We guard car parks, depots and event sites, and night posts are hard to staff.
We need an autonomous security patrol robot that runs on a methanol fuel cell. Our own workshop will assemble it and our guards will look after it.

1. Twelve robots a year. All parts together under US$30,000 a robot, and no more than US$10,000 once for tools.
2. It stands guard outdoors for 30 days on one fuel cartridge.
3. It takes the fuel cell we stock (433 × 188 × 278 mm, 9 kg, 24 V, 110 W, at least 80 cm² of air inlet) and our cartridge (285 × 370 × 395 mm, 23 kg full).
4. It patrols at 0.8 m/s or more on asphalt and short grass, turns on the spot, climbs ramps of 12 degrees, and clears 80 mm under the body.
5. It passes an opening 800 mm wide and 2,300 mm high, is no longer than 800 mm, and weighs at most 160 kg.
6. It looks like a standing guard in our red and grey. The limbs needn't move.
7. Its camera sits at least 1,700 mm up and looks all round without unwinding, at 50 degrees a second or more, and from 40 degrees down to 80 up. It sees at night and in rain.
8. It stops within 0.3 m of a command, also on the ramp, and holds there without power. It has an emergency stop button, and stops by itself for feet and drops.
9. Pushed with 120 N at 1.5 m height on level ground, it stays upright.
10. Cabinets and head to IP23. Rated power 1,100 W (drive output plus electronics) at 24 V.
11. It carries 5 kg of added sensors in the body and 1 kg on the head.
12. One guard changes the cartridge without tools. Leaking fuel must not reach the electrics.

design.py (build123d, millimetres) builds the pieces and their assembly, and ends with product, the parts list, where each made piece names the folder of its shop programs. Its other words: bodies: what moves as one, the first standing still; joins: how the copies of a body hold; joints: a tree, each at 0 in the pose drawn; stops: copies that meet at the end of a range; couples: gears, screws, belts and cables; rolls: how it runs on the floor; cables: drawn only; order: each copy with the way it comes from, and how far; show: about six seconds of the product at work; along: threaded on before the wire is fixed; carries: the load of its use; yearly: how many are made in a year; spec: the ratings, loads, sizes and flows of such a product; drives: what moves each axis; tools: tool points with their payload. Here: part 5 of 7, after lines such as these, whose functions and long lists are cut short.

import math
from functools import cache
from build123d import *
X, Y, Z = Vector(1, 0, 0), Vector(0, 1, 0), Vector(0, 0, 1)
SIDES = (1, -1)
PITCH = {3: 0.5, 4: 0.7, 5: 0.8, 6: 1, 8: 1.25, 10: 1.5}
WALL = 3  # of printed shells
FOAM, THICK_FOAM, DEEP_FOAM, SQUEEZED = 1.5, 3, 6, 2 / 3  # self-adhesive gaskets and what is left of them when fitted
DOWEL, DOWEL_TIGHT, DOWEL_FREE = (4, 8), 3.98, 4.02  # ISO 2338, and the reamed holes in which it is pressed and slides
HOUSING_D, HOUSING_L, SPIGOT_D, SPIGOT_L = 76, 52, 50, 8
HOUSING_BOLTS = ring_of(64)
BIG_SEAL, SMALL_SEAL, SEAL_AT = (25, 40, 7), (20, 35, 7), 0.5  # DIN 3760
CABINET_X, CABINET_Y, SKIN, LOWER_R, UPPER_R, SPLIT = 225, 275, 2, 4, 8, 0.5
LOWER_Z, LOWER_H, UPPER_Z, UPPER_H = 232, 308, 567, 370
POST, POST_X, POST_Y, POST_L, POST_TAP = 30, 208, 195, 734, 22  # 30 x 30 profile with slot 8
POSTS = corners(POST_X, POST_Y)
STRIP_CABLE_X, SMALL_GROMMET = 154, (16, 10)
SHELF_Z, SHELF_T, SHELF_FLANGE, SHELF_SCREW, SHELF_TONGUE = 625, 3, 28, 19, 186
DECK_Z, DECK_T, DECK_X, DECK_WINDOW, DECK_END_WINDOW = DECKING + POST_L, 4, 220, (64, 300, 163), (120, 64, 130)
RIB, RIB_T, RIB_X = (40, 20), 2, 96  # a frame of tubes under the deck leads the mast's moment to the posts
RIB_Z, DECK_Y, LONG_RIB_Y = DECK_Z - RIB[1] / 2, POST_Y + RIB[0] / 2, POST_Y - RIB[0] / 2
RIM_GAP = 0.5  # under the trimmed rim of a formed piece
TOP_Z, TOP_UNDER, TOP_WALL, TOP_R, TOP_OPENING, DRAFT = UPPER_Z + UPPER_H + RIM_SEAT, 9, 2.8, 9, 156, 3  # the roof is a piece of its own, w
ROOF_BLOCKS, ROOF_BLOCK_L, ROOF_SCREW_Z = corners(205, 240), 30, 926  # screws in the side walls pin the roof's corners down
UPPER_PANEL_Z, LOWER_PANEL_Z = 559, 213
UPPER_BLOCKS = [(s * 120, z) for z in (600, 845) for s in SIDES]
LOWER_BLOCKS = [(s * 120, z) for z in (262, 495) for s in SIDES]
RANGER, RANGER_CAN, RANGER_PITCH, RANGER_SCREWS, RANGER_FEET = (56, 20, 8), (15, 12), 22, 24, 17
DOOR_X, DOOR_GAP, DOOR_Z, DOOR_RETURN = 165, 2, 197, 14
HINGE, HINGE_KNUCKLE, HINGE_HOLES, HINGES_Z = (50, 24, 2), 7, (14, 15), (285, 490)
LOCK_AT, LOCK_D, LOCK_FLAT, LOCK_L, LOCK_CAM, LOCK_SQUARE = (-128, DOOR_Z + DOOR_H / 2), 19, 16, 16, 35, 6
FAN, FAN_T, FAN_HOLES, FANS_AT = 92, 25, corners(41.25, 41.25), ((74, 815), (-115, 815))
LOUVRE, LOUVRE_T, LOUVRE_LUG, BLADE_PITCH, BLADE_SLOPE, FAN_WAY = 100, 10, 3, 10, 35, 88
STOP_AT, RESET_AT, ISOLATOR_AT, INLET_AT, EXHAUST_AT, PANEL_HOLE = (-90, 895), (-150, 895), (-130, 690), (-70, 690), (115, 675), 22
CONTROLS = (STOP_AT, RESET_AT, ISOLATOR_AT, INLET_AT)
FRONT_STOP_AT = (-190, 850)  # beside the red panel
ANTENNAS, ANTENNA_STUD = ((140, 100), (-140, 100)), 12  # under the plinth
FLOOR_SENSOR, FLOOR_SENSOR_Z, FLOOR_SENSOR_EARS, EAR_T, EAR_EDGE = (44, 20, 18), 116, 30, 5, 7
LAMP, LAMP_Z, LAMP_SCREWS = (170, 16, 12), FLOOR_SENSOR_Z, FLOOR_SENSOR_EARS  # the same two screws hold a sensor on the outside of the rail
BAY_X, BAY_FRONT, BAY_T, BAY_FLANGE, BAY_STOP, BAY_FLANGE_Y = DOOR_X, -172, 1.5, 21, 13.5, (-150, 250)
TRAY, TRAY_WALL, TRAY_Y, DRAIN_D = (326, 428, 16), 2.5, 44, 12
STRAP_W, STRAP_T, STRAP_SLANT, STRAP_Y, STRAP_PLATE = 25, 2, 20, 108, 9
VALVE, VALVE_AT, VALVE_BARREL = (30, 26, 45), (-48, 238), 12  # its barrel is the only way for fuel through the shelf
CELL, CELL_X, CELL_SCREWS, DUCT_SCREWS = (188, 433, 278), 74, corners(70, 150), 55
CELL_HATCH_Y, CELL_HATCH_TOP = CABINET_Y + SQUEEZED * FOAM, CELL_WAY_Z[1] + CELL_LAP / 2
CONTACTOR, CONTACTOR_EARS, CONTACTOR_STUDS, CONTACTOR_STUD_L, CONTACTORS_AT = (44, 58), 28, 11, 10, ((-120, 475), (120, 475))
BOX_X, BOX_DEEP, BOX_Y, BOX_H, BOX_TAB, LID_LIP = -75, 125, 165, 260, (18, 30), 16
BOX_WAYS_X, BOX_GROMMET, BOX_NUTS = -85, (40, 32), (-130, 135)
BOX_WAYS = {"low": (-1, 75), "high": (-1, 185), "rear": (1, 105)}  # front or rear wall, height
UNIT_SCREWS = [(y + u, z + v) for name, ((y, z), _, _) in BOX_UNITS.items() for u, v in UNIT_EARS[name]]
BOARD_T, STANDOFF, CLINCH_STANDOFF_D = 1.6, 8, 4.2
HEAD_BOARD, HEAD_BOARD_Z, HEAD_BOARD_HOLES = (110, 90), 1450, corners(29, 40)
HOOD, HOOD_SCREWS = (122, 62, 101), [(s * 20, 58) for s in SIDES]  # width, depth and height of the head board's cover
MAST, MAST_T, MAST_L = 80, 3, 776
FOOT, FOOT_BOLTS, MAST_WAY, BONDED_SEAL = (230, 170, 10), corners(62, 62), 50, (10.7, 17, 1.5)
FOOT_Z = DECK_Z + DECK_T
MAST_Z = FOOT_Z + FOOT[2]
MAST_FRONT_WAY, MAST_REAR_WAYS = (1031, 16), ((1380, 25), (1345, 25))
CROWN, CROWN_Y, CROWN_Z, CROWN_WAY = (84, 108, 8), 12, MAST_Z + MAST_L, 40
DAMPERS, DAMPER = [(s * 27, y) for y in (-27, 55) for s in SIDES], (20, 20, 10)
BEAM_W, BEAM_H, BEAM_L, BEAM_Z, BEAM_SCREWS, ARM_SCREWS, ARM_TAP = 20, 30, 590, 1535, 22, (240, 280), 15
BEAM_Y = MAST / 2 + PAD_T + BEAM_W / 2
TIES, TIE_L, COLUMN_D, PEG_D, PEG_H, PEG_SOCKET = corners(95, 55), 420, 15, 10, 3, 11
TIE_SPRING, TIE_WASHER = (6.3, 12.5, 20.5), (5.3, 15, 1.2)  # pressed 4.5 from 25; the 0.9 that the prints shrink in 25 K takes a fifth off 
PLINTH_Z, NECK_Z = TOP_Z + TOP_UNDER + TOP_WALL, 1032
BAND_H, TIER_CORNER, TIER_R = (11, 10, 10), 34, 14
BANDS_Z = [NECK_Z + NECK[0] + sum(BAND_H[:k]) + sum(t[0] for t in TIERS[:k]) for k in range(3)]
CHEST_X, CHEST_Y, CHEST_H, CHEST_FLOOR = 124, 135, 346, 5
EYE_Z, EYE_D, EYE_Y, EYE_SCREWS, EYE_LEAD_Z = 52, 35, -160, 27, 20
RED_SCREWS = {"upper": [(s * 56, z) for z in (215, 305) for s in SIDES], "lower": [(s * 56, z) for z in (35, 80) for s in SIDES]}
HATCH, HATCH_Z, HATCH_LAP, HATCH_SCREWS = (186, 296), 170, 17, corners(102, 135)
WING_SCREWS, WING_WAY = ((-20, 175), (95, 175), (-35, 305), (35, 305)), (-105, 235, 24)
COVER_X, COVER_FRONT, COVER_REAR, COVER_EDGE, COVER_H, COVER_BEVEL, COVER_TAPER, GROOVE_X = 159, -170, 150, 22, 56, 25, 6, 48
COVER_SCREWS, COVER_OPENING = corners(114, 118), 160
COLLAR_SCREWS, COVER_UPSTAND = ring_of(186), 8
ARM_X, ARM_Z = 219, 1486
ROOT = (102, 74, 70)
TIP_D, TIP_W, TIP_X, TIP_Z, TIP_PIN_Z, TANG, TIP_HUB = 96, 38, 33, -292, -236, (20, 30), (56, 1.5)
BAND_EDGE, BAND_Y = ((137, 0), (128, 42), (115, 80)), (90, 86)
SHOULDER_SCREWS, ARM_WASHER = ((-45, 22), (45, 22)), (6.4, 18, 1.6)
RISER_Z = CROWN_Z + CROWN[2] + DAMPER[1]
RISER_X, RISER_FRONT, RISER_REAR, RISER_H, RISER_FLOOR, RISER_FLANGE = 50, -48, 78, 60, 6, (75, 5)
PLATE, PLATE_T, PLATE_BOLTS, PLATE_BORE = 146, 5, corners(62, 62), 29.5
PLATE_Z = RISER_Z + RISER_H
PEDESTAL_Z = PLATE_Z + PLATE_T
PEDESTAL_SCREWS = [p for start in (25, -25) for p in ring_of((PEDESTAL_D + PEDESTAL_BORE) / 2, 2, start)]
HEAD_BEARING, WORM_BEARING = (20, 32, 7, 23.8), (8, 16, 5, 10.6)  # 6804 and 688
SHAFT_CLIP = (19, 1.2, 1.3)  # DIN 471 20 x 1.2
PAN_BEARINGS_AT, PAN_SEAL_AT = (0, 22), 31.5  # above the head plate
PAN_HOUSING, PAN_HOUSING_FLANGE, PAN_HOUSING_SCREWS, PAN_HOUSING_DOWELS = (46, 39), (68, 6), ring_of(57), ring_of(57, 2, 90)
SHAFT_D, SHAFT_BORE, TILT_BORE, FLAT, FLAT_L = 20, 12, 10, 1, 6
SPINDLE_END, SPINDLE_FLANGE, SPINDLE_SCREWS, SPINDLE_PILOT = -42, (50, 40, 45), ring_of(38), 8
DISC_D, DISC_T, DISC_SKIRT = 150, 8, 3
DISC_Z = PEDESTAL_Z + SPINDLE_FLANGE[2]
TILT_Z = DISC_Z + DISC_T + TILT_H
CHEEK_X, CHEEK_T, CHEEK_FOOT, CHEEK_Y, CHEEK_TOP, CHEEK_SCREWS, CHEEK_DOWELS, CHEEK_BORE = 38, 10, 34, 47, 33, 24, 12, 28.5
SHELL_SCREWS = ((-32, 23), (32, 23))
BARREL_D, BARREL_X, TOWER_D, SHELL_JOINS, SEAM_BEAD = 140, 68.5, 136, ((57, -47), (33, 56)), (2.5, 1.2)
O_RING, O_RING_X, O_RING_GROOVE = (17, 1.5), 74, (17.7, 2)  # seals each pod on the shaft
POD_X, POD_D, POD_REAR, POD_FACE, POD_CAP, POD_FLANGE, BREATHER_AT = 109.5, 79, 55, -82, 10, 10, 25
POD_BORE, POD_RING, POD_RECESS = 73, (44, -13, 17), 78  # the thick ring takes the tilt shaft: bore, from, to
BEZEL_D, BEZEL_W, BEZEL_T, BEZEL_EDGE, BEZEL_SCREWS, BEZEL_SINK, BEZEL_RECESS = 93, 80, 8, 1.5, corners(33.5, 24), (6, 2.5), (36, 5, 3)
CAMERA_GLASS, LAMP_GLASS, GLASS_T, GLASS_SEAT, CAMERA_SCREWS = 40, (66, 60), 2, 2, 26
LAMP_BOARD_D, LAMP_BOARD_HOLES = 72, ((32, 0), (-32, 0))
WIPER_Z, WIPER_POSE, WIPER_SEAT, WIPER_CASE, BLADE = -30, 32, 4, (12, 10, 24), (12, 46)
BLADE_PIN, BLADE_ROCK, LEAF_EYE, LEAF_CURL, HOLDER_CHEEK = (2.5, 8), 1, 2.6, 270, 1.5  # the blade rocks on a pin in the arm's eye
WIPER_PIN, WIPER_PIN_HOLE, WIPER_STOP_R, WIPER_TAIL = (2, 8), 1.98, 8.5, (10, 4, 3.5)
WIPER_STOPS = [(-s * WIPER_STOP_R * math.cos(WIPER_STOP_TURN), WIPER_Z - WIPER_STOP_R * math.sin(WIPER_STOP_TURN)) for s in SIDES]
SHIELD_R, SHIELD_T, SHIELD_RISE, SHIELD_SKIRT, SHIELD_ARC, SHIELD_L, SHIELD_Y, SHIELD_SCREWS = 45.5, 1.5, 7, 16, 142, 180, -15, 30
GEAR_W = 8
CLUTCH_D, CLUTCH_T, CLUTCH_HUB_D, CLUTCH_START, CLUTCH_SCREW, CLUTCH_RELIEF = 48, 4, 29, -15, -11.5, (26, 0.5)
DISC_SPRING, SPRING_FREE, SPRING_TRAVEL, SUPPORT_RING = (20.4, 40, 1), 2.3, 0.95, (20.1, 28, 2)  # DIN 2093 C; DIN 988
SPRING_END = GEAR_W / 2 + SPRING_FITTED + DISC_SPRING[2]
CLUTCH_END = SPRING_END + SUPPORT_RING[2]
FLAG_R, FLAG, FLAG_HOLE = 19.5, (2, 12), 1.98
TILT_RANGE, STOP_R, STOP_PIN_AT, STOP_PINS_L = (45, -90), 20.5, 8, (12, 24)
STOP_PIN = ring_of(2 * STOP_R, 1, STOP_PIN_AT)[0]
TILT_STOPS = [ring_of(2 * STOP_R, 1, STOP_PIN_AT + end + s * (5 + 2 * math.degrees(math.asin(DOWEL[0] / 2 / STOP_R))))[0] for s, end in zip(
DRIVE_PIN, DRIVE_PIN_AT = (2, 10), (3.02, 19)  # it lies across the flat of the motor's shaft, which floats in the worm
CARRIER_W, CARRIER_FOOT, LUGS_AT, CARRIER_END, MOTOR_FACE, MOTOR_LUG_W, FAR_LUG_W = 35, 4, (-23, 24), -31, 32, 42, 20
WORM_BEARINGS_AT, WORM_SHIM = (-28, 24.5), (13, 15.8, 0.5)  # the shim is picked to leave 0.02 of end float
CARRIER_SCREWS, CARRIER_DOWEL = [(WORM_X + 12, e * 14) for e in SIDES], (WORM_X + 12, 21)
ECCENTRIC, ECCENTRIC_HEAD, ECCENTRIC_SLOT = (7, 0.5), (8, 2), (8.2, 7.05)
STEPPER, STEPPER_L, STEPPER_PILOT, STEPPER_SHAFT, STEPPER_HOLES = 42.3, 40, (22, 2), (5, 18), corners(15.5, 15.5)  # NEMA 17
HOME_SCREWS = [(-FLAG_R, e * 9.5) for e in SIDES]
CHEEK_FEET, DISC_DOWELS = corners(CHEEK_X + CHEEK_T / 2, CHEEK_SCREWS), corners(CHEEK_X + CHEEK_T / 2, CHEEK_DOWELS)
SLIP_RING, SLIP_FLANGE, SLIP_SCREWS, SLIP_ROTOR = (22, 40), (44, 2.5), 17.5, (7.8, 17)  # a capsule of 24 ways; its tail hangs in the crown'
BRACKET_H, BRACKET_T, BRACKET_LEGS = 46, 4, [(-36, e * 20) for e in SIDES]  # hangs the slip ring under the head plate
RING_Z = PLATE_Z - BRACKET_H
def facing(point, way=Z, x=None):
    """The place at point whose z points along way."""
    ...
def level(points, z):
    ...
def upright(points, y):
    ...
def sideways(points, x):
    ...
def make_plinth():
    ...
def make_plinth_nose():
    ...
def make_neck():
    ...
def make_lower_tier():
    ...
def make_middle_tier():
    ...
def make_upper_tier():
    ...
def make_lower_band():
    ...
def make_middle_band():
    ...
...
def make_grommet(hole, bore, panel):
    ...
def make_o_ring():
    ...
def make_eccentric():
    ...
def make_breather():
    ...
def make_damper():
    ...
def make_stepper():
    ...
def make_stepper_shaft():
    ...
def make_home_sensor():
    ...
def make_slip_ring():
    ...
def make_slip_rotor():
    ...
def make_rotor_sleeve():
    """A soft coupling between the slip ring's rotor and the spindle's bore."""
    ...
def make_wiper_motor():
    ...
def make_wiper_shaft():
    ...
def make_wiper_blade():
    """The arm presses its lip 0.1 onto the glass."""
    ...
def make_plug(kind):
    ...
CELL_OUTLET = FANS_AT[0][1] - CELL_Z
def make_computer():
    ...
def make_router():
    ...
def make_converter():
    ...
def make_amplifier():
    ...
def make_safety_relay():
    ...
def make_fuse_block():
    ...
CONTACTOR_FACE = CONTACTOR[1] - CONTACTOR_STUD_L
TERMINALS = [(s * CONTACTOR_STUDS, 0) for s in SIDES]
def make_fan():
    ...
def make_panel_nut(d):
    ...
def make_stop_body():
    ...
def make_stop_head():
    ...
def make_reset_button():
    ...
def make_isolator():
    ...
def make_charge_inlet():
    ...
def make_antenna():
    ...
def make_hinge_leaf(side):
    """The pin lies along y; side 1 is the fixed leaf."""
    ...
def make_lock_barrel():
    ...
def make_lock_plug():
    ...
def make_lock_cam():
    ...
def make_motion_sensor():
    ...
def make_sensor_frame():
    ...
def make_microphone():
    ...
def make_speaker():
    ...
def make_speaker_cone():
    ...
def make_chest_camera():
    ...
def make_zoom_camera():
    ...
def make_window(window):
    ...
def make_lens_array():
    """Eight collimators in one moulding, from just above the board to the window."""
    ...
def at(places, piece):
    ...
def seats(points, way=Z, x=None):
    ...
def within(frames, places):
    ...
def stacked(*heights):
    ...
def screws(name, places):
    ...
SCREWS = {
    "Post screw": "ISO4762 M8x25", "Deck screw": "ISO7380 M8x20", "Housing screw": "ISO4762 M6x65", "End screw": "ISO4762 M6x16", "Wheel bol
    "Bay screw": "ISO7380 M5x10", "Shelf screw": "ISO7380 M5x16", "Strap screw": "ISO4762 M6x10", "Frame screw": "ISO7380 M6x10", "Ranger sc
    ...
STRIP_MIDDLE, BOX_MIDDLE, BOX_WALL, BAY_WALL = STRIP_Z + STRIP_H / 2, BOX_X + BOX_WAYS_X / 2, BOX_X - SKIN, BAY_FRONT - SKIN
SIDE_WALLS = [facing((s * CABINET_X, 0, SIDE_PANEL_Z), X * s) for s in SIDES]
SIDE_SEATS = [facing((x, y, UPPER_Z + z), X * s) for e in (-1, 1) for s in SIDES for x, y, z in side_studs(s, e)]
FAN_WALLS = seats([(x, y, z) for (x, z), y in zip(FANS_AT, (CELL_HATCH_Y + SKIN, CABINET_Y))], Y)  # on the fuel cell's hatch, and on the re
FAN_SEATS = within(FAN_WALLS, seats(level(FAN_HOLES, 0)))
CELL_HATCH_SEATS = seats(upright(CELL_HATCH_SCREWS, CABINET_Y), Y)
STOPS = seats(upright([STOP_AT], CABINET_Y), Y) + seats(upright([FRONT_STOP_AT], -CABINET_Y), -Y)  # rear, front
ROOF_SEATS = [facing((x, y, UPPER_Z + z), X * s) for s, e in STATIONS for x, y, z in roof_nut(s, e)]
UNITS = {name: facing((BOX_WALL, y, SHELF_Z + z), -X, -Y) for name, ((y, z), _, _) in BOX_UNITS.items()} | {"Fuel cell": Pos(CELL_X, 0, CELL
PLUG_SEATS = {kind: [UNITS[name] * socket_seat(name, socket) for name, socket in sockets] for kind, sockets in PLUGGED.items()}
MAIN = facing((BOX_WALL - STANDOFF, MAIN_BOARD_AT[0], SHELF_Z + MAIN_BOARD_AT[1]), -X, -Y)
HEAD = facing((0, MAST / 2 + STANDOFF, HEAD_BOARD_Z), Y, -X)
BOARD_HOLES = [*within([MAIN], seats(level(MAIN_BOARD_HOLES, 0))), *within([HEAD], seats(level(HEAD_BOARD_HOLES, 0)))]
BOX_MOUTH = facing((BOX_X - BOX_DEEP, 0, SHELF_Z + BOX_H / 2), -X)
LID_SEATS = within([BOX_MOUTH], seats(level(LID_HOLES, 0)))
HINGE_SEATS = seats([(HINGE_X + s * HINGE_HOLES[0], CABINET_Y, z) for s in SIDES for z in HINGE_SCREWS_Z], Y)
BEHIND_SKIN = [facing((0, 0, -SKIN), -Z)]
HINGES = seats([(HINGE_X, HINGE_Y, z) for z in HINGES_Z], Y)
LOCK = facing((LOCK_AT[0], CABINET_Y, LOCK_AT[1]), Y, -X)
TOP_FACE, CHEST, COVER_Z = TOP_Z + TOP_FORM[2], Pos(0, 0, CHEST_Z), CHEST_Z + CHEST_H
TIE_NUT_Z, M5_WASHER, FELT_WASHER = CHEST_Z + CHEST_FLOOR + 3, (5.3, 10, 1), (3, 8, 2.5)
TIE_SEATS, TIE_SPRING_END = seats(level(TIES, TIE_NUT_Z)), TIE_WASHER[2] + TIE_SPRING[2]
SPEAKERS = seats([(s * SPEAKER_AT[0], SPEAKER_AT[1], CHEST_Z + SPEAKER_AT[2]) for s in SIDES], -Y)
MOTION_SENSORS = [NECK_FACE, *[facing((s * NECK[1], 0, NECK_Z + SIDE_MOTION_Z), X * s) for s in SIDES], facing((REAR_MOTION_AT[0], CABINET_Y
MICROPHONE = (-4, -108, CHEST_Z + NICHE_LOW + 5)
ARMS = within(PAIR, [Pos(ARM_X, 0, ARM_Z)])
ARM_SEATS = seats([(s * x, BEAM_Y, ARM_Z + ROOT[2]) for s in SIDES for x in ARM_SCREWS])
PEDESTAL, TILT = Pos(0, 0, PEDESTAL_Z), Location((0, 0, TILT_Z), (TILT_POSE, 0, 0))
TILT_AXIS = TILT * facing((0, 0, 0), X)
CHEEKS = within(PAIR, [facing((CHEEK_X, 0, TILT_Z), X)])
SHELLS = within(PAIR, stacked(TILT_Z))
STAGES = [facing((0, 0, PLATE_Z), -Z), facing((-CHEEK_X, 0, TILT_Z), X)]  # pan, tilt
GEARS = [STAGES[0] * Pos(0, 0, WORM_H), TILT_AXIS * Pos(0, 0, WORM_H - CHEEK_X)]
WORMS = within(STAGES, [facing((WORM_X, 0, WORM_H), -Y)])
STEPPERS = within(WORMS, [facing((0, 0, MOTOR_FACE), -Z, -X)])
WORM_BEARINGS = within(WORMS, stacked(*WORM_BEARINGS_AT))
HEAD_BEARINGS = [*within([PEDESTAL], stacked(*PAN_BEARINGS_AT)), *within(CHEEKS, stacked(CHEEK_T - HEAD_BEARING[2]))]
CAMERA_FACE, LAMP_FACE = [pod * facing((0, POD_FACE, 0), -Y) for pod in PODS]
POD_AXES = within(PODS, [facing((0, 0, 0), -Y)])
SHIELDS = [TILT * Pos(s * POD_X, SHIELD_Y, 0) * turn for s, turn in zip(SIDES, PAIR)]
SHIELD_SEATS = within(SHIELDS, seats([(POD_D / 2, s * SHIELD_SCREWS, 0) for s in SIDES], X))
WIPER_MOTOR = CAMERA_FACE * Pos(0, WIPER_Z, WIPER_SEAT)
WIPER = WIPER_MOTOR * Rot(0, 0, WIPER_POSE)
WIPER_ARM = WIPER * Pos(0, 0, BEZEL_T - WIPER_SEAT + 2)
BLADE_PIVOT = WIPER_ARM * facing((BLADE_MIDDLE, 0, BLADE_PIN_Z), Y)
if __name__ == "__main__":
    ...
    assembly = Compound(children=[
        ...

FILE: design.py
        *at([facing((BOX_X + BOX_WAYS_X, e * (BOX_Y - SKIN), SHELF_Z + z), Y * e) for e, z in BOX_WAYS.values()], make_grommet(*BOX_GROMMET, SKIN)),  # Box grommet
        *at([UNITS["Computer"]], make_computer()),  # Computer
        *at([UNITS["Router"]], make_router()),  # Router
        *at([UNITS["Converter"]], make_converter()),  # Converter
        *at([UNITS["Amplifier"]], make_amplifier()),  # Amplifier
        *at([UNITS["Safety relay"]], make_safety_relay()),  # Safety relay
        *at([UNITS["Charge fuses"]], make_fuse_block()),  # Charge fuses
        *at([UNITS["Service fuses"]], make_fuse_block()),  # Service fuses
        *at(seats([(BOX_X, y, SHELF_Z + z) for y, z in UNIT_SCREWS], X), make_clinch_nut(4)),  # Unit nut
        *screws("Unit screw", seats([(BOX_WALL - EAR_T, y, SHELF_Z + z) for y, z in UNIT_SCREWS], -X)),  # Unit screw
        *at(PLUG_SEATS["Network plug"], make_plug("Network plug")),  # Network plug
        *at(PLUG_SEATS["Device plug"], make_plug("Device plug")),  # Device plug
        *at(PLUG_SEATS["Antenna plug"], make_plug("Antenna plug")),  # Antenna plug
        *at(PLUG_SEATS["Cell plug"], make_plug("Cell plug")),  # Cell plug
        *at(within(BOARD_HOLES[:4], stacked(-STANDOFF - SKIN)), make_ring(3, CLINCH_STANDOFF_D, 0, STANDOFF + SKIN)),  # Box standoff
        *at(within(BOARD_HOLES[4:], stacked(-STANDOFF)), make_standoff()),  # Standoff
        *at([MAIN], make_main_board()),  # Main board
        *at([HEAD], make_head_board()),  # Head board
        *screws("Board screw", within(BOARD_HOLES, stacked(BOARD_T))),  # Board screw
        *at([Pos(0, MAST / 2, HEAD_BOARD_Z)], make_board_cover()),  # Board cover
        *screws("Hood screw", seats([(x, MAST / 2 + WALL, HEAD_BOARD_Z + z) for x, z in HOOD_SCREWS], Y)),  # Hood screw
        *at([Pos(BOX_X, 0, SHELF_Z)], make_box_lid()),  # Box lid
        *at([BOX_MOUTH], make_lid_gasket()),  # Lid gasket
        *at(within(LID_SEATS, BEHIND_SKIN), make_clinch_nut(4)),  # Lid nut
        *screws("Lid screw", within(LID_SEATS, stacked(-BOX_DEEP - LID_X))),  # Lid screw
        *at(stacked(DECK_Z), make_deck()),  # Deck
        *at([Pos(0, e * POST_Y, RIB_Z) for e in (-1, 1)], make_cross_rib()),  # Cross rib
        *at(seats([(s * RIB_X, 0, RIB_Z) for s in SIDES], Z, Y), make_long_rib()),  # Long rib
        *screws("Deck screw", seats(level(POSTS, FOOT_Z))),  # Deck screw
        *at(stacked(FOOT_Z), make_mast_foot()),  # Mast foot
        *at(stacked(MAST_Z), make_mast()),  # Mast
        *at(stacked(CROWN_Z), make_mast_crown()),  # Mast crown
        *at([facing((0, MAST / 2, BEAM_Z), Y)], make_beam_pad()),  # Beam pad
        *at(seats([(0, MAST / 2 - MAST_T, z) for z, _ in MAST_REAR_WAYS], Y), make_grommet(MAST_REAR_WAYS[0][1], 22, MAST_T)),  # Mast grommet
        *at([facing((0, -MAST / 2, MAST_FRONT_WAY[0]), Y)], make_grommet(*SMALL_GROMMET, MAST_T)),  # Neck grommet
        *at(seats(level(FOOT_BOLTS, MAST_Z)), make_washer(BONDED_SEAL)),  # Mast seal
        *screws("Mast bolt", seats(level(FOOT_BOLTS, MAST_Z + BONDED_SEAL[2]))),  # Mast bolt
        *at(seats(level(FOOT_BOLTS, DECK_Z), -Z), make_lock_nut(10)),  # Mast nut
        *at(stacked(LOWER_Z), make_lower_front()),  # Lower front
        *at(stacked(LOWER_Z), make_hinge_corner()),  # Hinge corner
        *at(stacked(LOWER_Z), make_lock_corner()),  # Lock corner
        *at(stacked(UPPER_Z), make_upper_front()),  # Upper front
        *at(stacked(UPPER_Z), make_upper_rear()),  # Upper rear
        *at([Pos(0, CELL_HATCH_Y, UPPER_Z)], make_cell_hatch()),  # Cell hatch
        *at([facing((0, CABINET_Y + FOAM, UPPER_Z), -Y)], make_cell_gasket()),  # Cell gasket
        *at(within(CELL_HATCH_SEATS, BEHIND_SKIN), make_clinch_nut(4)),  # Cell hatch nut
        *screws("Cell hatch screw", within(CELL_HATCH_SEATS, stacked(SQUEEZED * FOAM + SKIN))),  # Cell hatch screw
        *at(within(SIDE_SEATS, stacked(-SKIN)), make_stud(4, 12)),  # Side stud
        *at(SIDE_WALLS, make_side_gasket()),  # Side gasket
        *at(within(SIDE_WALLS, stacked(SQUEEZED * FOAM)), make_side_panel()),  # Side panel
        *at(within(SIDE_SEATS, stacked(SQUEEZED * FOAM + SKIN)), make_lock_nut(4)),  # Side nut
        *at([facing((0, -CABINET_Y - RIM_GAP, LOWER_PANEL_Z), -Y)], make_lower_panel()),  # Lower panel
        *at([facing((0, -CABINET_Y - RIM_GAP, UPPER_PANEL_Z), -Y)], make_upper_panel()),  # Upper panel
        *at(seats(upright(LOWER_BLOCKS + UPPER_BLOCKS, -CABINET_Y), -Y), make_panel_block()),  # Panel block
        *screws("Panel screw", seats(upright(LOWER_BLOCKS + UPPER_BLOCKS, SKIN - CABINET_Y), Y)),  # Panel screw
        *at(within(FAN_WALLS, BEHIND_SKIN), make_fan()),  # Fan
        *at(FAN_WALLS, make_louvre()),  # Louvre
        *screws("Fan screw", within(FAN_SEATS, stacked(LOUVRE_LUG))),  # Fan screw
        *at(within(FAN_SEATS, [facing((0, 0, -SKIN - FAN_T), -Z)]), make_lock_nut(4)),  # Fan nut
        *at(STOPS, make_stop_body()),  # Stop switch
        *at(STOPS, make_stop_head()),  # Stop button
        *at(seats(upright([RESET_AT], CABINET_Y), Y), make_reset_button()),  # Reset button
        *at(seats(upright([ISOLATOR_AT], CABINET_Y), Y), make_isolator()),  # Isolator
        *at(seats(upright([INLET_AT], CABINET_Y), Y), make_charge_inlet()),  # Charge inlet
        *at(seats(upright(CONTROLS, CABINET_Y - SKIN), -Y) + seats(upright([FRONT_STOP_AT], SKIN - CABINET_Y), Y), make_panel_nut(PANEL_HOLE)),  # Panel nut
        *at(seats(upright([EXHAUST_AT], CELL_HATCH_Y), Y), make_grommet(*SMALL_GROMMET, SKIN)),  # Exhaust grommet
        *at([Pos(0, CABINET_Y, DOOR_Z)], make_door()),  # Door
        *at(HINGES, make_hinge_leaf(1)),  # Fixed leaf
        *at(HINGES, make_hinge_leaf(-1)),  # Door leaf
        *screws("Hinge screw", within(HINGE_SEATS, stacked(HINGE[2]))),  # Hinge screw
        *at(within(HINGE_SEATS, BEHIND_SKIN), make_lock_nut(4)),  # Hinge nut

        *at([LOCK], make_lock_barrel()),  # Lock barrel
        *at([LOCK], make_lock_plug()),  # Lock plug
        *at([LOCK * facing((0, 0, -SKIN), -Z)], make_panel_nut(LOCK_D)),  # Lock nut
        *at([LOCK * Pos(0, 0, -LOCK_L - SKIN)], make_lock_cam()),  # Lock cam
        *screws("Cam screw", [LOCK * facing((0, 0, -LOCK_L - SKIN), -Z)]),  # Cam screw
        *at(stacked(TOP_Z), make_cabinet_top()),  # Cabinet top
        *at(stacked(UPPER_Z + UPPER_H), make_rim_gasket()),  # Rim gasket
        *at(seats(level(ROOF_BLOCKS, ROOF_BLOCK_Z)), make_roof_block()),  # Roof block
        *at(within(ROOF_SEATS, BEHIND_SKIN), make_clinch_nut(4)),  # Roof nut
        *screws("Roof screw", ROOF_SEATS),  # Roof screw
        *at(stacked(MAST_Z), make_roof_gasket()),  # Roof gasket
        *at(seats(level(TIES, MAST_Z)), make_washer(M5_WASHER)),  # Roof washer
        *at(seats(level(ANTENNAS, TOP_FACE)), make_antenna()),  # Antenna
        *at(seats(level(ANTENNAS, TOP_FACE - TOP_WALL), -Z), make_panel_nut(ANTENNA_STUD)),  # Antenna nut
        *at(seats(level(TIES, FOOT_Z + 1 + TIE_L)), make_rod(5, TIE_L)),  # Tie rod
        *at(within(stacked(0, TIE_SPRING_END), TIE_SEATS), make_washer(TIE_WASHER)),  # Tie washer
        *at(within(TIE_SEATS, stacked(TIE_WASHER[2])), make_washer(TIE_SPRING)),  # Tie spring
        *at(within(TIE_SEATS, stacked(TIE_SPRING_END + TIE_WASHER[2])), make_lock_nut(5)),  # Tie nut
        *at(stacked(PLINTH_Z), make_plinth()),  # Plinth
        *at(stacked(PLINTH_Z), make_plinth_nose()),  # Plinth nose
        *at(stacked(NECK_Z), make_neck()),  # Neck
        *at(MOTION_SENSORS, make_motion_sensor()),  # Motion sensor
        *at(MOTION_SENSORS, make_sensor_frame()),  # Sensor frame
        *at(stacked(BANDS_Z[0]), make_lower_band()),  # Lower band
        *at(stacked(BANDS_Z[0] + BAND_H[0]), make_lower_tier()),  # Lower tier
        *at(stacked(BANDS_Z[1]), make_middle_band()),  # Middle band
        *at(stacked(BANDS_Z[1] + BAND_H[1]), make_middle_tier()),  # Middle tier
        *at(stacked(BANDS_Z[2]), make_upper_band()),  # Upper band
        *at(stacked(BANDS_Z[2] + BAND_H[2]), make_upper_tier()),  # Upper tier
        *at([CHEST], make_chest()),  # Chest
        *at([CHEST], make_chest_niche()),  # Chest niche
        *at([facing(MICROPHONE, -Y)], make_microphone()),  # Microphone
        *at([CHEST], make_upper_chest_block()),  # Upper chest block
        *at([CHEST], make_lower_chest_block()),  # Lower chest block
        *screws("Block screw", within([CHEST], seats(upright(RED_SCREWS["upper"] + RED_SCREWS["lower"], WALL - CHEST_Y), Y))),  # Block screw
        *at([CHEST * facing((0, EYE_Y, EYE_Z), -Y)], make_chest_camera()),  # Chest camera
        *screws("Eye screw", within([CHEST], seats([(s * EYE_SCREWS, EYE_Y + 2, EYE_Z) for s in SIDES], Y))),  # Eye screw
        *at([CHEST], make_right_wing()),  # Right wing
        *at([CHEST], make_left_wing()),  # Left wing
        *screws("Wing screw", [CHEST * facing(p, X * s) for s in SIDES for p in sideways(WING_SCREWS, s * (CHEST_X + WALL))]),  # Wing screw
        *at(SPEAKERS, make_speaker()),  # Speaker
        *at(SPEAKERS, make_speaker_cone()),  # Speaker cone
        *at([Pos(0, BEAM_Y, BEAM_Z)], make_shoulder_beam()),  # Shoulder beam
        *screws("Beam screw", seats([(s * BEAM_SCREWS, BEAM_Y + BEAM_W / 2, BEAM_Z) for s in SIDES], Y)),  # Beam screw
        *at([CHEST * Pos(0, CHEST_Y, HATCH_Z)], make_chest_back()),  # Chest back
        *screws("Hatch screw", within([CHEST * Pos(0, 0, HATCH_Z)], seats(upright(HATCH_SCREWS, CHEST_Y + SKIN), Y))),  # Hatch screw
        *at([Pos(ARM_X, 0, ARM_Z)], make_right_upper_arm()),  # Right upper arm
        *at([Pos(-ARM_X, 0, ARM_Z)], make_left_upper_arm()),  # Left upper arm
        *at(ARM_SEATS, make_washer(ARM_WASHER)),  # Arm washer
        *screws("Arm screw", within(ARM_SEATS, stacked(ARM_WASHER[2]))),  # Arm screw
        *at(ARMS, make_forearm()),  # Forearm
        *at(within(ARMS, [Pos(TIP_X, 0, TIP_Z)]), make_arm_tip()),  # Arm tip
        *at(within(ARMS, [facing((1, 0, TIP_PIN_Z), X)]), make_pin(5, 60)),  # Tip pin
        *at(ARMS, make_shoulder_band()),  # Shoulder band
        *screws("Shoulder screw", within(ARMS, seats(sideways(SHOULDER_SCREWS, ROOT[0] + WALL), X))),  # Shoulder screw
        *at(within(ARMS, stacked(BAND_EDGE[-1][1])), make_shoulder_cap()),  # Shoulder cap
        *at(stacked(COVER_Z), make_chest_cover()),  # Chest cover
        *screws("Cover screw", seats(level(COVER_SCREWS, COVER_Z + WALL))),  # Cover screw
        *at(stacked(COVER_Z + COVER_H), make_collar()),  # Collar
        *screws("Collar screw", seats(level(COLLAR_SCREWS, COVER_Z + COVER_H - WALL), -Z)),  # Collar screw
        *at(seats(level(DAMPERS, CROWN_Z + CROWN[2])), make_damper()),  # Damper
        *at(stacked(RISER_Z), make_riser()),  # Riser
        *screws("Damper screw", seats(level(DAMPERS, RISER_Z + RISER_FLOOR))),  # Damper screw
        *at(stacked(PLATE_Z - SQUEEZED * FOAM), make_plate_gasket()),  # Plate gasket
        *at(stacked(RING_Z), make_ring_bracket()),  # Ring bracket
        *screws("Bracket screw", seats(level(BRACKET_LEGS, PLATE_Z - 5), -Z)),  # Bracket screw
        *at(stacked(RING_Z), make_slip_ring()),  # Slip ring
        *at(stacked(RING_Z), make_slip_rotor()),  # Slip rotor
        *at(stacked(RING_Z), make_rotor_sleeve()),  # Rotor sleeve
        *screws("Slip ring screw", seats([(0, s * SLIP_SCREWS, RING_Z + SLIP_FLANGE[1]) for s in SIDES])),  # Slip ring screw
        *at(stacked(PLATE_Z), make_head_plate()),  # Head plate
        *screws("Plate screw", seats(level(PLATE_BOLTS, PEDESTAL_Z))),  # Plate screw
        *at(seats(level(PLATE_BOLTS, PLATE_Z - RISER_FLANGE[1]), -Z), make_washer(M5_WASHER)),  # Plate washer
        *at(seats(level(PLATE_BOLTS, PLATE_Z - RISER_FLANGE[1] - M5_WASHER[2]), -Z), make_lock_nut(5)),  # Plate nut
        *at([PEDESTAL], make_pedestal()),  # Pedestal
        *screws("Pedestal screw", seats(level(PEDESTAL_SCREWS, PLATE_Z), -Z)),  # Pedestal screw
        *screws("Pedestal side screw", within([PEDESTAL], PEDESTAL_SIDES)),  # Pedestal side screw
        *at([PEDESTAL], make_pan_housing()),  # Pan housing
        *screws("Pan housing screw", seats(level(PAN_HOUSING_SCREWS, PLATE_Z), -Z)),  # Pan housing screw
        *at(seats(level(PAN_HOUSING_DOWELS, PEDESTAL_Z - DOWEL[1] / 2)), make_pin(*DOWEL)),  # Housing dowel
        *at(HEAD_BEARINGS, make_inner_ring(HEAD_BEARING)),  # Head inner ring
        *at(HEAD_BEARINGS, make_outer_ring(HEAD_BEARING)),  # Head outer ring
        *at(stacked(PEDESTAL_Z + HEAD_BEARING[2]), make_bearing_spacer()),  # Bearing spacer
        *at(stacked(PEDESTAL_Z + HEAD_BEARING[2]), make_inner_spacer()),  # Inner spacer
        *at(stacked(PEDESTAL_Z + PAN_SEAL_AT), make_shaft_seal(BIG_SEAL)),  # Pan seal
        *at([PEDESTAL], make_pan_spindle()),  # Pan spindle
        *at([PEDESTAL * Pos(0, 0, -SHAFT_CLIP[1]), *within([TILT_AXIS], stacked(CHEEK_X + CHEEK_T, -CHEEK_X - CHEEK_T - SHAFT_CLIP[1]))], make_shaft_circlip()),  # Shaft circlip
        *at(stacked(DISC_Z), make_pan_disc()),  # Pan disc
        *screws("Spindle screw", seats(level(SPINDLE_SCREWS, PEDESTAL_Z + SPINDLE_FLANGE[1]), -Z)),  # Spindle screw
        *at(CHEEKS, make_cheek()),  # Cheek
        *screws("Cheek screw", seats(level(CHEEK_FEET, DISC_Z), -Z)),  # Cheek screw
        *at(seats(level(DISC_DOWELS, DISC_Z + DISC_T - DOWEL[1] / 2)), make_pin(*DOWEL)),  # Cheek dowel
        *at(within(STAGES[1:], seats(level(TILT_STOPS, -CHEEK_T))), make_pin(DOWEL[0], STOP_PINS_L[1])),  # Cheek stop
        *at([GEARS[1] * Pos(*STOP_PIN, CLUTCH_FACE - 0.5 - STOP_PINS_L[0])], make_pin(DOWEL[0], STOP_PINS_L[0])),  # Collar stop
        *at([TILT_AXIS], make_tilt_shaft()),  # Tilt shaft
        *at(GEARS, make_worm_wheel()),  # Worm wheel
        *at(GEARS, make_clutch_collar()),  # Clutch collar
        *screws("Clutch set screw", within(GEARS, [facing((0, SHAFT_D / 2 - FLAT + 5, CLUTCH_SCREW), Y)])),  # Clutch set screw
        *at(within(GEARS, stacked(GEAR_W / 2, GEAR_W / 2 + DISC_SPRING[2])), make_disc_spring()),  # Disc spring
        *at(within(GEARS, stacked(SPRING_END)), make_washer(SUPPORT_RING)),  # Support ring
        *at(within(GEARS, stacked(CLUTCH_START - SHAFT_CLIP[1], CLUTCH_END)), make_shaft_circlip()),  # Clutch circlip
        *at(within(GEARS, [Pos(-FLAG_R, 0, CLUTCH_FACE - 0.5 - FLAG[1])]), make_pin(*FLAG)),  # Flag pin
        *at(within(STAGES, [Pos(-FLAG_R, 0, 0)]), make_home_sensor()),  # Home sensor
        *screws("Home screw", within(STAGES, seats(level(HOME_SCREWS, 2.5)))),  # Home screw
        *at(WORMS, make_worm_carrier()),  # Worm carrier
        *at(within(STAGES, [Pos(*CARRIER_DOWEL, -DOWEL[1] / 2)]), make_pin(*DOWEL)),  # Carrier dowel
        *at(within(STAGES, [Pos(*CARRIER_SCREWS[1], CARRIER_FOOT)]), make_eccentric()),  # Eccentric bush
        *screws("Carrier screw", within(STAGES, [Pos(*point, CARRIER_FOOT + rise) for point, rise in zip(CARRIER_SCREWS, (0, ECCENTRIC_HEAD[1]))])),  # Carrier screw
        *at(WORMS, make_worm()),  # Worm
        *at(WORM_BEARINGS, make_inner_ring(WORM_BEARING)),  # Worm inner ring
        *at(WORM_BEARINGS, make_outer_ring(WORM_BEARING)),  # Worm outer ring
        *at(STEPPERS, make_stepper()),  # Stepper
        *at(STEPPERS, make_stepper_shaft()),  # Stepper shaft
        *screws("Stepper screw", within(WORMS, seats(level(STEPPER_HOLES, LUGS_AT[1]), -Z))),  # Stepper screw
        *at(within(WORMS, [facing((-DRIVE_PIN[1] / 2, *DRIVE_PIN_AT), X)]), make_pin(*DRIVE_PIN)),  # Drive pin
        *at(within(WORMS, stacked(WORM_BEARINGS_AT[1] + WORM_BEARING[2])), make_washer(WORM_SHIM)),  # Worm shim
        *at(SHELLS, make_tilt_shell()),  # Tilt shell
        *at([facing((SQUEEZED * FOAM / 2 - FOAM, 0, TILT_Z), X)], make_seam_gasket()),  # Seam gasket
        *at(stacked(DISC_Z + DISC_T), make_foot_gasket()),  # Foot gasket
        *at(within(SHELLS, [facing((BARREL_X - SMALL_SEAL[2] - 0.5, 0, 0), X)]), make_shaft_seal(SMALL_SEAL)),  # Tilt seal
        *screws("Shell screw", within(SHELLS, seats(sideways(SHELL_SCREWS, CHEEK_X + CHEEK_T + 8), X))),  # Shell screw
        *screws("Seam screw", within(SHELLS, seats([(10, -y, z) for y, z in SHELL_JOINS], X))),  # Seam screw
        *at(within([TILT_AXIS], stacked(O_RING_X, -O_RING_X)), make_o_ring()),  # Pod seal
        *at(POD_AXES, make_pod()),  # Pod
        *at(within(POD_AXES, stacked(POD_END)), make_pod_cap()),  # Pod cap
        *at(within(POD_AXES, [facing((0, -POD_D / 2, BREATHER_AT), -Y)]), make_breather()),  # Breather
        *at(within([CAMERA_FACE, LAMP_FACE], stacked(-SQUEEZED * FOAM)), make_pod_gasket()),  # Pod gasket
        *screws("Pod screw", within(POD_AXES, [Pos(POD_SCREW, 0, POD_RING[2])])),  # Pod screw
        *at([CAMERA_FACE], make_camera_bezel()),  # Camera bezel
        *at([LAMP_FACE], make_lamp_bezel()),  # Lamp bezel
        *screws("Bezel screw", within([CAMERA_FACE, LAMP_FACE], seats(level(BEZEL_SCREWS, BEZEL_T - BEZEL_SINK[1])))),  # Bezel screw
        *at([CAMERA_FACE], make_window(camera_window)),  # Camera window
        *at([LAMP_FACE], make_window(lamp_window)),  # Lamp window
        *at([CAMERA_FACE * Pos(0, 0, BEZEL_BACK)], make_zoom_camera()),  # Zoom camera
        *screws("Camera screw", within([CAMERA_FACE], seats(level(CAMERA_EARS, BEZEL_BACK - 2), -Z))),  # Camera screw
        *at([WIPER_MOTOR], make_wiper_motor()),  # Wiper motor
        *at([WIPER], make_wiper_shaft()),  # Wiper shaft
        *at([WIPER_MOTOR * Pos(0, 0, BEZEL_T - WIPER_SEAT)], make_washer(FELT_WASHER)),  # Wiper seal
        *at([WIPER_ARM], make_wiper_arm()),  # Wiper arm
        *at([WIPER_ARM], make_wiper_hub()),  # Wiper hub
        *at([WIPER_ARM], make_blade_holder()),  # Blade holder
        *at([WIPER_ARM], make_wiper_blade()),  # Wiper blade
        *at([BLADE_PIVOT * Pos(0, 0, -BLADE_PIN[1] / 2)], make_pin(*BLADE_PIN)),  # Blade pin
        *at(within([CAMERA_FACE], seats(level(WIPER_STOPS, BEZEL_T - WIPER_PIN[1] / 2))), make_pin(*WIPER_PIN)),  # Wiper stop
        *at([LAMP_FACE], make_lens_array()),  # Lens array
        *at([LAMP_FACE * Pos(0, 0, BEZEL_BACK - BOARD_T)], make_lamp_board()),  # Lamp board
        *screws("Lamp board screw", within([LAMP_FACE], seats(level(LAMP_BOARD_HOLES, BEZEL_BACK - BOARD_T), -Z))),  # Lamp board screw
        *at(SHIELDS, make_sunshield()),  # Sunshield
        *at(SHIELD_SEATS, make_ring(3.2, 6, 0, SHIELD_R - POD_D / 2)),  # Shield spacer
        *screws("Shield screw", within(SHIELD_SEATS, stacked(SHIELD_R + SHIELD_T - POD_D / 2))),  # Shield screw
    ])


# The product
GREY, CHARCOAL, RED, DARK_RED, BLACK, SILVER = "#a3a5a6 paint", "#2c3238 paint", "#ee2a14 paint", "#8a130c paint", "#1c1d1f paint", "#d9dadb paint"
STEEL, BAR, SHEET, NYLON = "mild steel S235", "aluminium 6061-T6", "aluminium 5052-H32", "PA12"
MADE = [  # material, finish, pieces
    ("structural steel S355", BLACK, ["Side rail"]),
    (STEEL, BLACK, ["Cross member"]),
    ("steel C45", "zinc steel", ["Axle", "Hub"]),
    ("steel C45", "blackened steel", ["Worm"]),
    ("stainless steel 304", "stainless steel", ["End washer", "Pan spindle", "Tilt shaft", "Clutch collar"]),
    ("stainless spring steel 301", "stainless steel", ["Wiper arm"]),
    ("phosphor bronze", "bronze", ["Worm wheel"]),
    ("aluminium 6063-T6", BLACK, ["Post"]),
    ("aluminium 6063-T6", "aluminium", ["Cartridge keeper", "Cross rib", "Long rib"]),
    (BAR, BLACK, ["Mast", "Mast foot", "Mast crown", "Beam pad", "Shoulder beam", "Head plate", "Pedestal", "Pan disc"]),
    (BAR, "aluminium", ["Bearing housing", "Deck", "Pan housing", "Bearing spacer", "Inner spacer", "Cheek", "Worm carrier", "Cell runner"]),
    (BAR, SILVER, ["Pod", "Camera bezel", "Lamp bezel"]),
    (SHEET, "aluminium", ["Shelf", "Battery clamp", "Bay side", "Bay front", "Electronics box", "Box lid"]),
    (SHEET, BLACK, ["Ledge", "Tongue plate", "Sensor strip", "Soffit", "Sunshield"]),
    (SHEET, CHARCOAL, ["Floor", "Lower front", "Hinge corner", "Lock corner", "Door"]),
    (SHEET, GREY, ["Upper front", "Upper rear", "Cell hatch", "Side panel", "Chest back"]),
    ("ASA", GREY, ["Cabinet top"]),
    ("ASA", RED, ["Upper panel", "Lower panel"]),
    ("ABS", "black plastic", ["Panel block", "Roof block"]),
    ("HDPE", "white plastic", ["Spill tray", "Runner"]),
    ("foam", "black foam", ["Seam gasket", "Foot gasket", "Pod gasket", "Plate gasket", "Roof gasket", "Side gasket", "Cell gasket", "Bay gasket", "Lid gasket", "Battery pad", "Cell pad"]),
    (NYLON, GREY, ["Louvre", "Plinth", "Plinth nose", "Lower tier", "Middle tier", "Upper tier", "Chest", "Right wing", "Left wing", "Chest cover", "Right upper arm", "Left upper arm", "Forearm", "Shoulder cap"]),
    (NYLON, RED, ["Lower band", "Middle band", "Upper band", "Upper chest block", "Lower chest block", "Shoulder band", "Collar"]),
    (NYLON, DARK_RED, ["Chest niche"]),
    (NYLON, "#4c4f52 paint", ["Arm tip"]),
    (NYLON, BLACK, ["Neck", "Riser", "Tilt shell"]),
    (NYLON, SILVER, ["Pod cap"]),
    (NYLON, "white plastic", ["Wiper hub", "Blade holder", "Warm air duct", "Board cover", "Ring bracket"]),
    ("FR4", "green", ["Main board", "Head board", "Lamp board"]),
]


def thread(d, start, way, length, male=False, pitch=None):
    return {"male": male, "d": d, "pitch": pitch or PITCH[d], "from": list(start), "to": list(Vector(start) + way * length)}


def tapped(d, points, way, length):
    return [thread(d, p, way, length) for p in points]


def barrel(d=PANEL_HOLE, length=12):
    return [thread(d, (0, 0, 0), -Z, length, True, 1)]


def unit(name, material, finish, grams, threads=None):
    return {"bought": name, "material": material, "finish": finish, "grams": grams, **({"threads": threads} if threads else {})}


GEARMOTOR = "brushless motor 24 V 250 W 3000 rpm with right-angle gearbox 50:1, hollow shaft 20, spring brake 0.35 N m with hand release, and encoder"
STEPPER_MOTOR, WIPER_GEARMOTOR = "stepper motor NEMA 17 x 40, 0.42 N m, 1.5 A, shaft 18 long", "micro gear motor N20 12 V with encoder, 298:1"
SLIP, STOP, BUTT_HINGE, CAM_LOCK = "capsule slip ring 22, 24 ways 2 A, for Ethernet", "emergency stop switch for a hole of 22, latching mushroom 40, two NC contacts", "butt hinge 50 x 48, stainless", "cam lock 19 x 16, half turn, 2 keys"
SPEAKER = "loudspeaker 53, 4 ohm 10 W, weatherproof"
BLACK_SCREWS = ("Ranger screw", "Plate screw", "Pedestal screw", "Shell screw", "Seam screw", "Shield screw", "Pedestal side screw", "Clutch set screw")
BOUGHT = {
    **{name: {"bought": standard, "finish": "blackened steel" if name in BLACK_SCREWS else "stainless steel"} for name, standard in SCREWS.items()},
    **{f"{place} {ring} ring": {"bought": f"BEARING {number}"} for place, number in (("Axle", 6205), ("Head", 6804), ("Worm", 688)) for ring in ("inner", "outer")},  # the 688 with clearance C3, as its tight journal takes about 0.01 of it
    **{f"{place} nut": {"bought": f"CLINCH M{d}"} for d, places in {4: ("Lid", "Unit", "Roof", "Cell hatch"), 5: ("Floor", "Box"), 6: ("Runner",)}.items() for place in places},
    "Box standoff": {"bought": "STANDOFF M3x10"}, "Terminal nut": {"bought": "ISO4032 M8"},
    **{f"{place} nut": {"bought": f"ISO10511 M{d}"} for d, places in {4: ("Underside", "Wall", "Side", "Fan", "Hinge"), 5: ("Shelf", "Tie", "Plate"), 6: ("Clamp",), 10: ("Mast",)}.items() for place in places},
    "Clamp stud": {"bought": "STUD M6x15"}, "Underside stud": {"bought": "STUD M4x15"}, "Wall stud": {"bought": "STUD M4x15"}, "Sensor stud": {"bought": "STUD M4x15"}, "Side stud": {"bought": "STUD M4x12"}, "Tie rod": {"bought": f"ROD M5x{TIE_L}"},
    "Tip pin": {"bought": "ISO2338 5x60"}, "Flag pin": {"bought": "ISO2338 2x12"}, "Drive pin": {"bought": "ISO2338 2x10"}, "Blade pin": {"bought": "ISO2338 2.5x8"}, "Wiper stop": {"bought": "ISO2338 2x8"},
    **{f"{place} dowel": {"bought": "ISO2338 4x8"} for place in ("Housing", "Cheek", "Carrier")},
    **{f"{place} stop": unit(f"hardened dowel pin 4 x {length}, to ISO 8734", "bearing steel 100Cr6", "steel", 0.1 * length) for place, length in zip(("Collar", "Cheek"), STOP_PINS_L)},
    **{f"{place} washer": {"bought": "ISO7089 M5"} for place in ("Plate", "Roof")},
    "Tie washer": unit("large washer 5.3 x 15 x 1.2, to ISO 7093", "stainless steel 304", "stainless steel", 1.5),
    "Tie spring": unit("die spring 12.5 x 25 for a rod of 6.3, 58 N/mm, pressed to 20.5, 260 N", "spring steel", "red paint", 8),
    "Rim gasket": unit("lip seal of T section 6 x 13, EPDM, cut to 1980 and joined to a ring", "rubber EPDM", "grey rubber", 85),
    "Cartridge buffer": unit("self-adhesive rubber strip 25 x 8, EPDM, cut to 200", "rubber EPDM", "black rubber", 45),
    "Pod seal": {"bought": "ORING 17x1.5"},
    "Mast seal": unit("bonded sealing washer for M10, 10.7 x 17 x 1.5, steel with a lip of NBR", "steel", "zinc steel", 1.4),
    "Worm shim": unit("bearing shim 13 x 15.8, picked from 0.1 to 1 thick", "steel", "steel", 0.3),
    "Eccentric bush": unit("eccentric bush 7 for M4, throw 0.5, hexagon 8", "stainless steel 304", "stainless steel", 1.4),
    "Shield spacer": unit("spacer sleeve 3.2 x 6, 6 long", "aluminium", "aluminium", 0.3),
    "Breather": unit("membrane vent plug M5, IP67", "PA6", "black plastic", 0.3, [thread(5, (0, 0, 0), -Z, 4, True)]),
    "Drain": unit("bulkhead drain fitting M12, bore 8, with its seal", "PP", "white plastic", 3, barrel(DRAIN_D)),
    "Disc spring": unit("conical spring washer 40 x 20.4 x 1, series C, pressed from 2.3 to 1.35 high, 1015 N", "spring steel", "blackened steel", 7.3),
    "Support ring": unit("shim ring 20 x 28 x 2, steel, DIN 988", "steel", "steel", 4.7),
    "Rotor sleeve": unit("silicone tube 7.5 x 12.5, cut to 8", "silicone", "white rubber", 0.7),
    "Wiper seal": unit("felt washer 3 x 8 x 2.5, oiled", "felt", "white felt", 0.1),
    "Slot nut": unit("T-slot nut for profile 30, slot 8, M6, drop-in with sprung ball, steel", "steel", "zinc steel", 11, [thread(6, (0, 0, 1.2), -Z, 7.4)]),
    "Arm washer": unit("large washer 6.4 x 18 x 1.6, to ISO 7093", "stainless steel 304", "stainless steel", 2.8),
    "Standoff": unit("hexagon board spacer M3, 8 high, with a stud of 6", "brass", "brass", 2, [thread(3, (0, 0, 0), -Z, 6, True), thread(3, (0, 0, STANDOFF), -Z, 6)]),
    "Bore circlip": {**unit("bore circlip DIN 472 52 x 2, groove 55 x 2.15", "spring steel", "blackened steel", 8), "flexible": True},
    **dict.fromkeys(("Shaft circlip", "Clutch circlip"), {**unit("shaft circlip DIN 471 20 x 1.2, groove 19 x 1.3", "spring steel", "blackened steel", 1.3), "flexible": True}),

    "Motor key": unit("parallel key DIN6885 A 6 x 6 x 32, steel C45", "steel C45", "steel", 9),
    "Hub key": unit("parallel key DIN6885 A 5 x 5 x 32, steel C45", "steel C45", "steel", 6),
    **{name: unit(f"rotary shaft seal {d} x {outside} x {w}, type AS, nbr", "rubber NBR", "black rubber", 9) for name, (d, outside, w) in (("Axle seal", BIG_SEAL), ("Pan seal", BIG_SEAL), ("Tilt seal", SMALL_SEAL))},
    "Floor grommet": unit("open grommet, hole 30, bore 24, panel 3", "rubber EPDM", "black rubber", 4),
    "Box grommet": unit("open grommet, hole 40, bore 32, panel 2", "rubber EPDM", "black rubber", 6),
    "Mast grommet": unit("open grommet, hole 25, bore 22, panel 3", "rubber EPDM", "black rubber", 2),
    "Neck grommet": unit("open grommet, hole 16, bore 10, panel 3", "rubber EPDM", "black rubber", 1),
    **dict.fromkeys(("Exhaust grommet", "Strip grommet"), unit("open grommet, hole 16, bore 10, panel 2", "rubber EPDM", "black rubber", 2)),
    "Damper": unit("rubber buffer mount 20 x 20 M6, stud 10 mm and tapped hole", "rubber NR", "black rubber", 18, [thread(6, (0, 0, 0), -Z, DAMPER[2], True), thread(6, (0, 0, DAMPER[1]), -Z, 7)]),
    "Tyre": unit("pneumatic tyre 3.00-6 with chevron lugs, and its tube", "rubber", "#2e2e2c rubber", 1250),
    "Rim": unit("steel rim 2.50 x 6, four holes on a circle of 100", "steel", "#1626c8 paint", 950),
    "Gearhead": unit(GEARMOTOR, "aluminium", "black paint", 1250, tapped(6, level(HOUSING_BOLTS, -HOUSING_L), -Z, 14)),
    "Gearhead output": unit(GEARMOTOR, "steel", "steel", 320),
    "Wheel motor": unit(GEARMOTOR, "steel", "black paint", 1300),
    "Wheel brake": unit(GEARMOTOR, "steel", "zinc steel", 400),
    "Wheel encoder": unit(GEARMOTOR, "ABS", "black plastic", 50),
    "Motor plug": unit("angled hybrid plug M23, push-pull, keyed, 30 A, IP67", "zinc", "nickel", 75),
    "Motor driver": unit("dual brushless motor driver 24 V, 2 x 30 A, with RS-485, a current-limited quick stop, encoder inputs and brake outputs, sealed to IP67", "aluminium", "black paint", 650),
    "Underbody lamp": unit("LED bar, blue, 24 V 5 W, IP67", "PC", "#1428ff plastic", 60, tapped(4, [(s * LAMP_SCREWS, 0, 0) for s in SIDES], Z, 9)),
    "Battery": unit("lithium iron phosphate battery 24 V 60 Ah with 100 A protection board and thermistor, case and finger-proof socket sealed to IP67", "ABS", "dark grey plastic", 14000),
    "Battery plug": unit("angled two-pole battery plug 120 A, keyed, push-pull, IP67", "PA6", "#ff6a10 plastic", 90),
    "Fuel valve": unit("bulkhead solenoid valve M12 for methanol, 2/2, closed at rest, 24 V 2 W, with its seal and hose couplings", "stainless steel 304", "stainless steel", 95, barrel(VALVE_BARREL)),
    "Network plug": unit("latching plug RJ45 with boot", "PC", "grey plastic", 3),
    "Device plug": unit("keyed latching plug, four ways, 5 A", "PA6", "black plastic", 2),
    "Antenna plug": unit("push-on coaxial plug QMA", "brass", "nickel", 4),
    "Cell plug": unit("keyed push-pull plug 18, 10 A", "PA6", "black plastic", 9),
    "Cartridge": unit("methanol fuel cartridge M28, 28 l, full, with its adapter", "HDPE", "white plastic", 23000),
    "Cartridge strap": unit("lashing strap 25 with cam buckle and end fittings M6", "webbing", "black fabric", 110, [thread(6, (s * BAY_X, STRAP_Y, 0), X * -s, STRAP_PLATE) for s in SIDES]),
    "Fuel cell": unit("direct methanol fuel cell 24 V 110 W, with RS-232 and an enable input", "ABS", "light grey plastic", 9000, tapped(6, level(CELL_SCREWS, 0), Z, 14) + tapped(4, [(s * DUCT_SCREWS, CELL[1] / 2, CELL_OUTLET) for s in SIDES], -Y, 10)),
    "Computer": unit("embedded computer 12 V 15 W with heat sink, RS-485, RS-232, sound codec and inertial sensor", "aluminium", "black paint", 900),
    "Router": unit("mobile network router with switch, 12 V 5 W", "aluminium", "aluminium", 260),
    "Converter": unit("converter 24 V to 12 V, 8 A", "aluminium", "aluminium", 240),
    "Amplifier": unit("audio amplifier 12 V, 2 x 10 W", "aluminium", "black paint", 70),
    "Fuse holder": unit("bolt-down fuse holder with fuse 100 A and sealed cover, IP67", "PA6", "black plastic", 70),
    "Minus bar": unit("bus bar 100 A, four studs, with sealed cover, IP67", "PA6", "black plastic", 70),
    **{f"{side} fuses": unit(f"blade fuse block with stud 100 A, minus bar and cover, fuses {fuses} A", "PA6", "black plastic", 130) for side, fuses in (("Charge", "2, 7.5 and 15"), ("Service", "7.5, 7.5 and 2"))},
    "Safety relay": unit("two-channel safety relay 24 V with monitored reset, two instant contacts and two delayed by 1 s", "PA6", "yellow plastic", 300),
    "Contactor": unit("sealed contactor 150 A with mirror contact, coil 24 V with suppressor", "PA6", "black plastic", 320, [thread(8, (x, y, CONTACTOR_FACE), Z, CONTACTOR_STUD_L, True) for x, y in TERMINALS]),
    "Precharge resistor": unit("precharge resistor 47 ohm 25 W, with ring lugs for studs M8", "aluminium", "aluminium", 20),
    "Floor sensor": unit("time-of-flight depth sensor 24 V 1.5 W, 120 degrees wide, from 5 up to 25 down, with RS-485 and a switching output, IP67", "PC", "black plastic", 35),
    "Reset button": unit("push button for a hole of 22, one NO contact, IP65", "PA6", "blue plastic", 25, barrel()),
    "Fan": unit("fan 92 x 25, 24 V 2 W, with thermostat and plug", "PA6", "black plastic", 95),
    "Stop switch": unit(STOP, "PA6", "yellow plastic", 45, barrel()),
    "Stop button": unit(STOP, "PA6", "red plastic", 12),
    "Isolator": unit("battery isolator switch 100 A with auxiliary contact, for a hole of 22", "PA6", "red plastic", 90, barrel()),
    "Charge inlet": unit("charging socket 24 V 16 A, keyed, with shrouded contacts and an inhibit switch, for a hole of 22", "PA6", "black plastic", 25, barrel()),
    "Panel nut": unit("panel nut M22 x 1", "brass", "nickel", 8, [thread(PANEL_HOLE, (0, 0, 0), Z, 4, pitch=1)]),
    "Lock nut": unit("panel nut M19 x 1", "brass", "nickel", 6, [thread(LOCK_D, (0, 0, 0), Z, 4, pitch=1)]),
    **dict.fromkeys(("Antenna nut", "Drain nut", "Valve nut"), unit("panel nut M12 x 1", "brass", "nickel", 3, [thread(ANTENNA_STUD, (0, 0, 0), Z, 4, pitch=1)])),
    "Antenna": unit("puck antenna 48, mobile network and satellite position", "ASA", "black plastic", 45, barrel(ANTENNA_STUD, 10)),
    "Fixed leaf": unit(BUTT_HINGE, "stainless steel 304", "stainless steel", 24),
    "Door leaf": unit(BUTT_HINGE, "stainless steel 304", "stainless steel", 20),
    "Lock barrel": unit(CAM_LOCK, "zinc", "chrome", 18, barrel(LOCK_D)),
    "Lock plug": unit(CAM_LOCK, "zinc", "chrome", 14, [thread(4, (0, 0, 0.2 - LOCK_L - SKIN), Z, 7.3)]),
    "Lock cam": unit("straight cam 35 for a cam lock", "steel", "zinc steel", 9),
    "Ranger": unit("ultrasonic ranger 5 V, 4 m, sealed", "ABS", "#6a6c6e plastic", 22, tapped(3, [(s * RANGER_SCREWS, -RANGER[2] / 2, 0) for s in SIDES], Y, RANGER[2] - 1) + tapped(3, [(s * RANGER_FEET, 0, -RANGER[1] / 2) for s in SIDES], Z, 7)),
    "Motion sensor": unit("motion sensor 23 x 23, 5 V", "PC", "#c9ced3 plastic", 8),
    "Sensor frame": unit("bezel for a sensor 23 x 23", "ABS", "black plastic", 1),
    "Microphone": unit("electret microphone in a square case", "aluminium", "aluminium", 4),
    "Speaker": unit(SPEAKER, "aluminium", "#1c3fa8 paint", 70),
    "Speaker cone": unit(SPEAKER, "aluminium", "aluminium", 4),
    "Chest camera": unit("wide-angle board camera 38 x 38, USB", "ABS", "black plastic", 30),
    "Zoom camera": unit("network zoom camera block 12 V 4 W", "ABS", "black plastic", 190),
    "Camera window": unit(f"glass disc {CAMERA_GLASS} x {GLASS_T}", "glass", "clear", 6),
    "Lamp window": unit(f"glass disc {LAMP_GLASS[0]} x {GLASS_T}, {LAMP_GLASS[1]} across two flats", "glass", "clear", 16),
    "Lens array": unit("collimator array for eight emitters, beam of 15 degrees", "PC", "aluminium", 14),
    "Stepper": unit(STEPPER_MOTOR, "steel", "black paint", 270, tapped(3, level(STEPPER_HOLES, 0), -Z, 4.5)),
    "Stepper shaft": unit(STEPPER_MOTOR, "steel", "steel", 7),
    "Home sensor": unit("slotted optical switch 5 V", "PC", "black plastic", 2),
    "Slip ring": unit(SLIP, "PA6", "black plastic", 16),
    "Slip rotor": unit(SLIP, "PA6", "black plastic", 8),
    "Wiper motor": unit(WIPER_GEARMOTOR, "steel", "brass", 11),
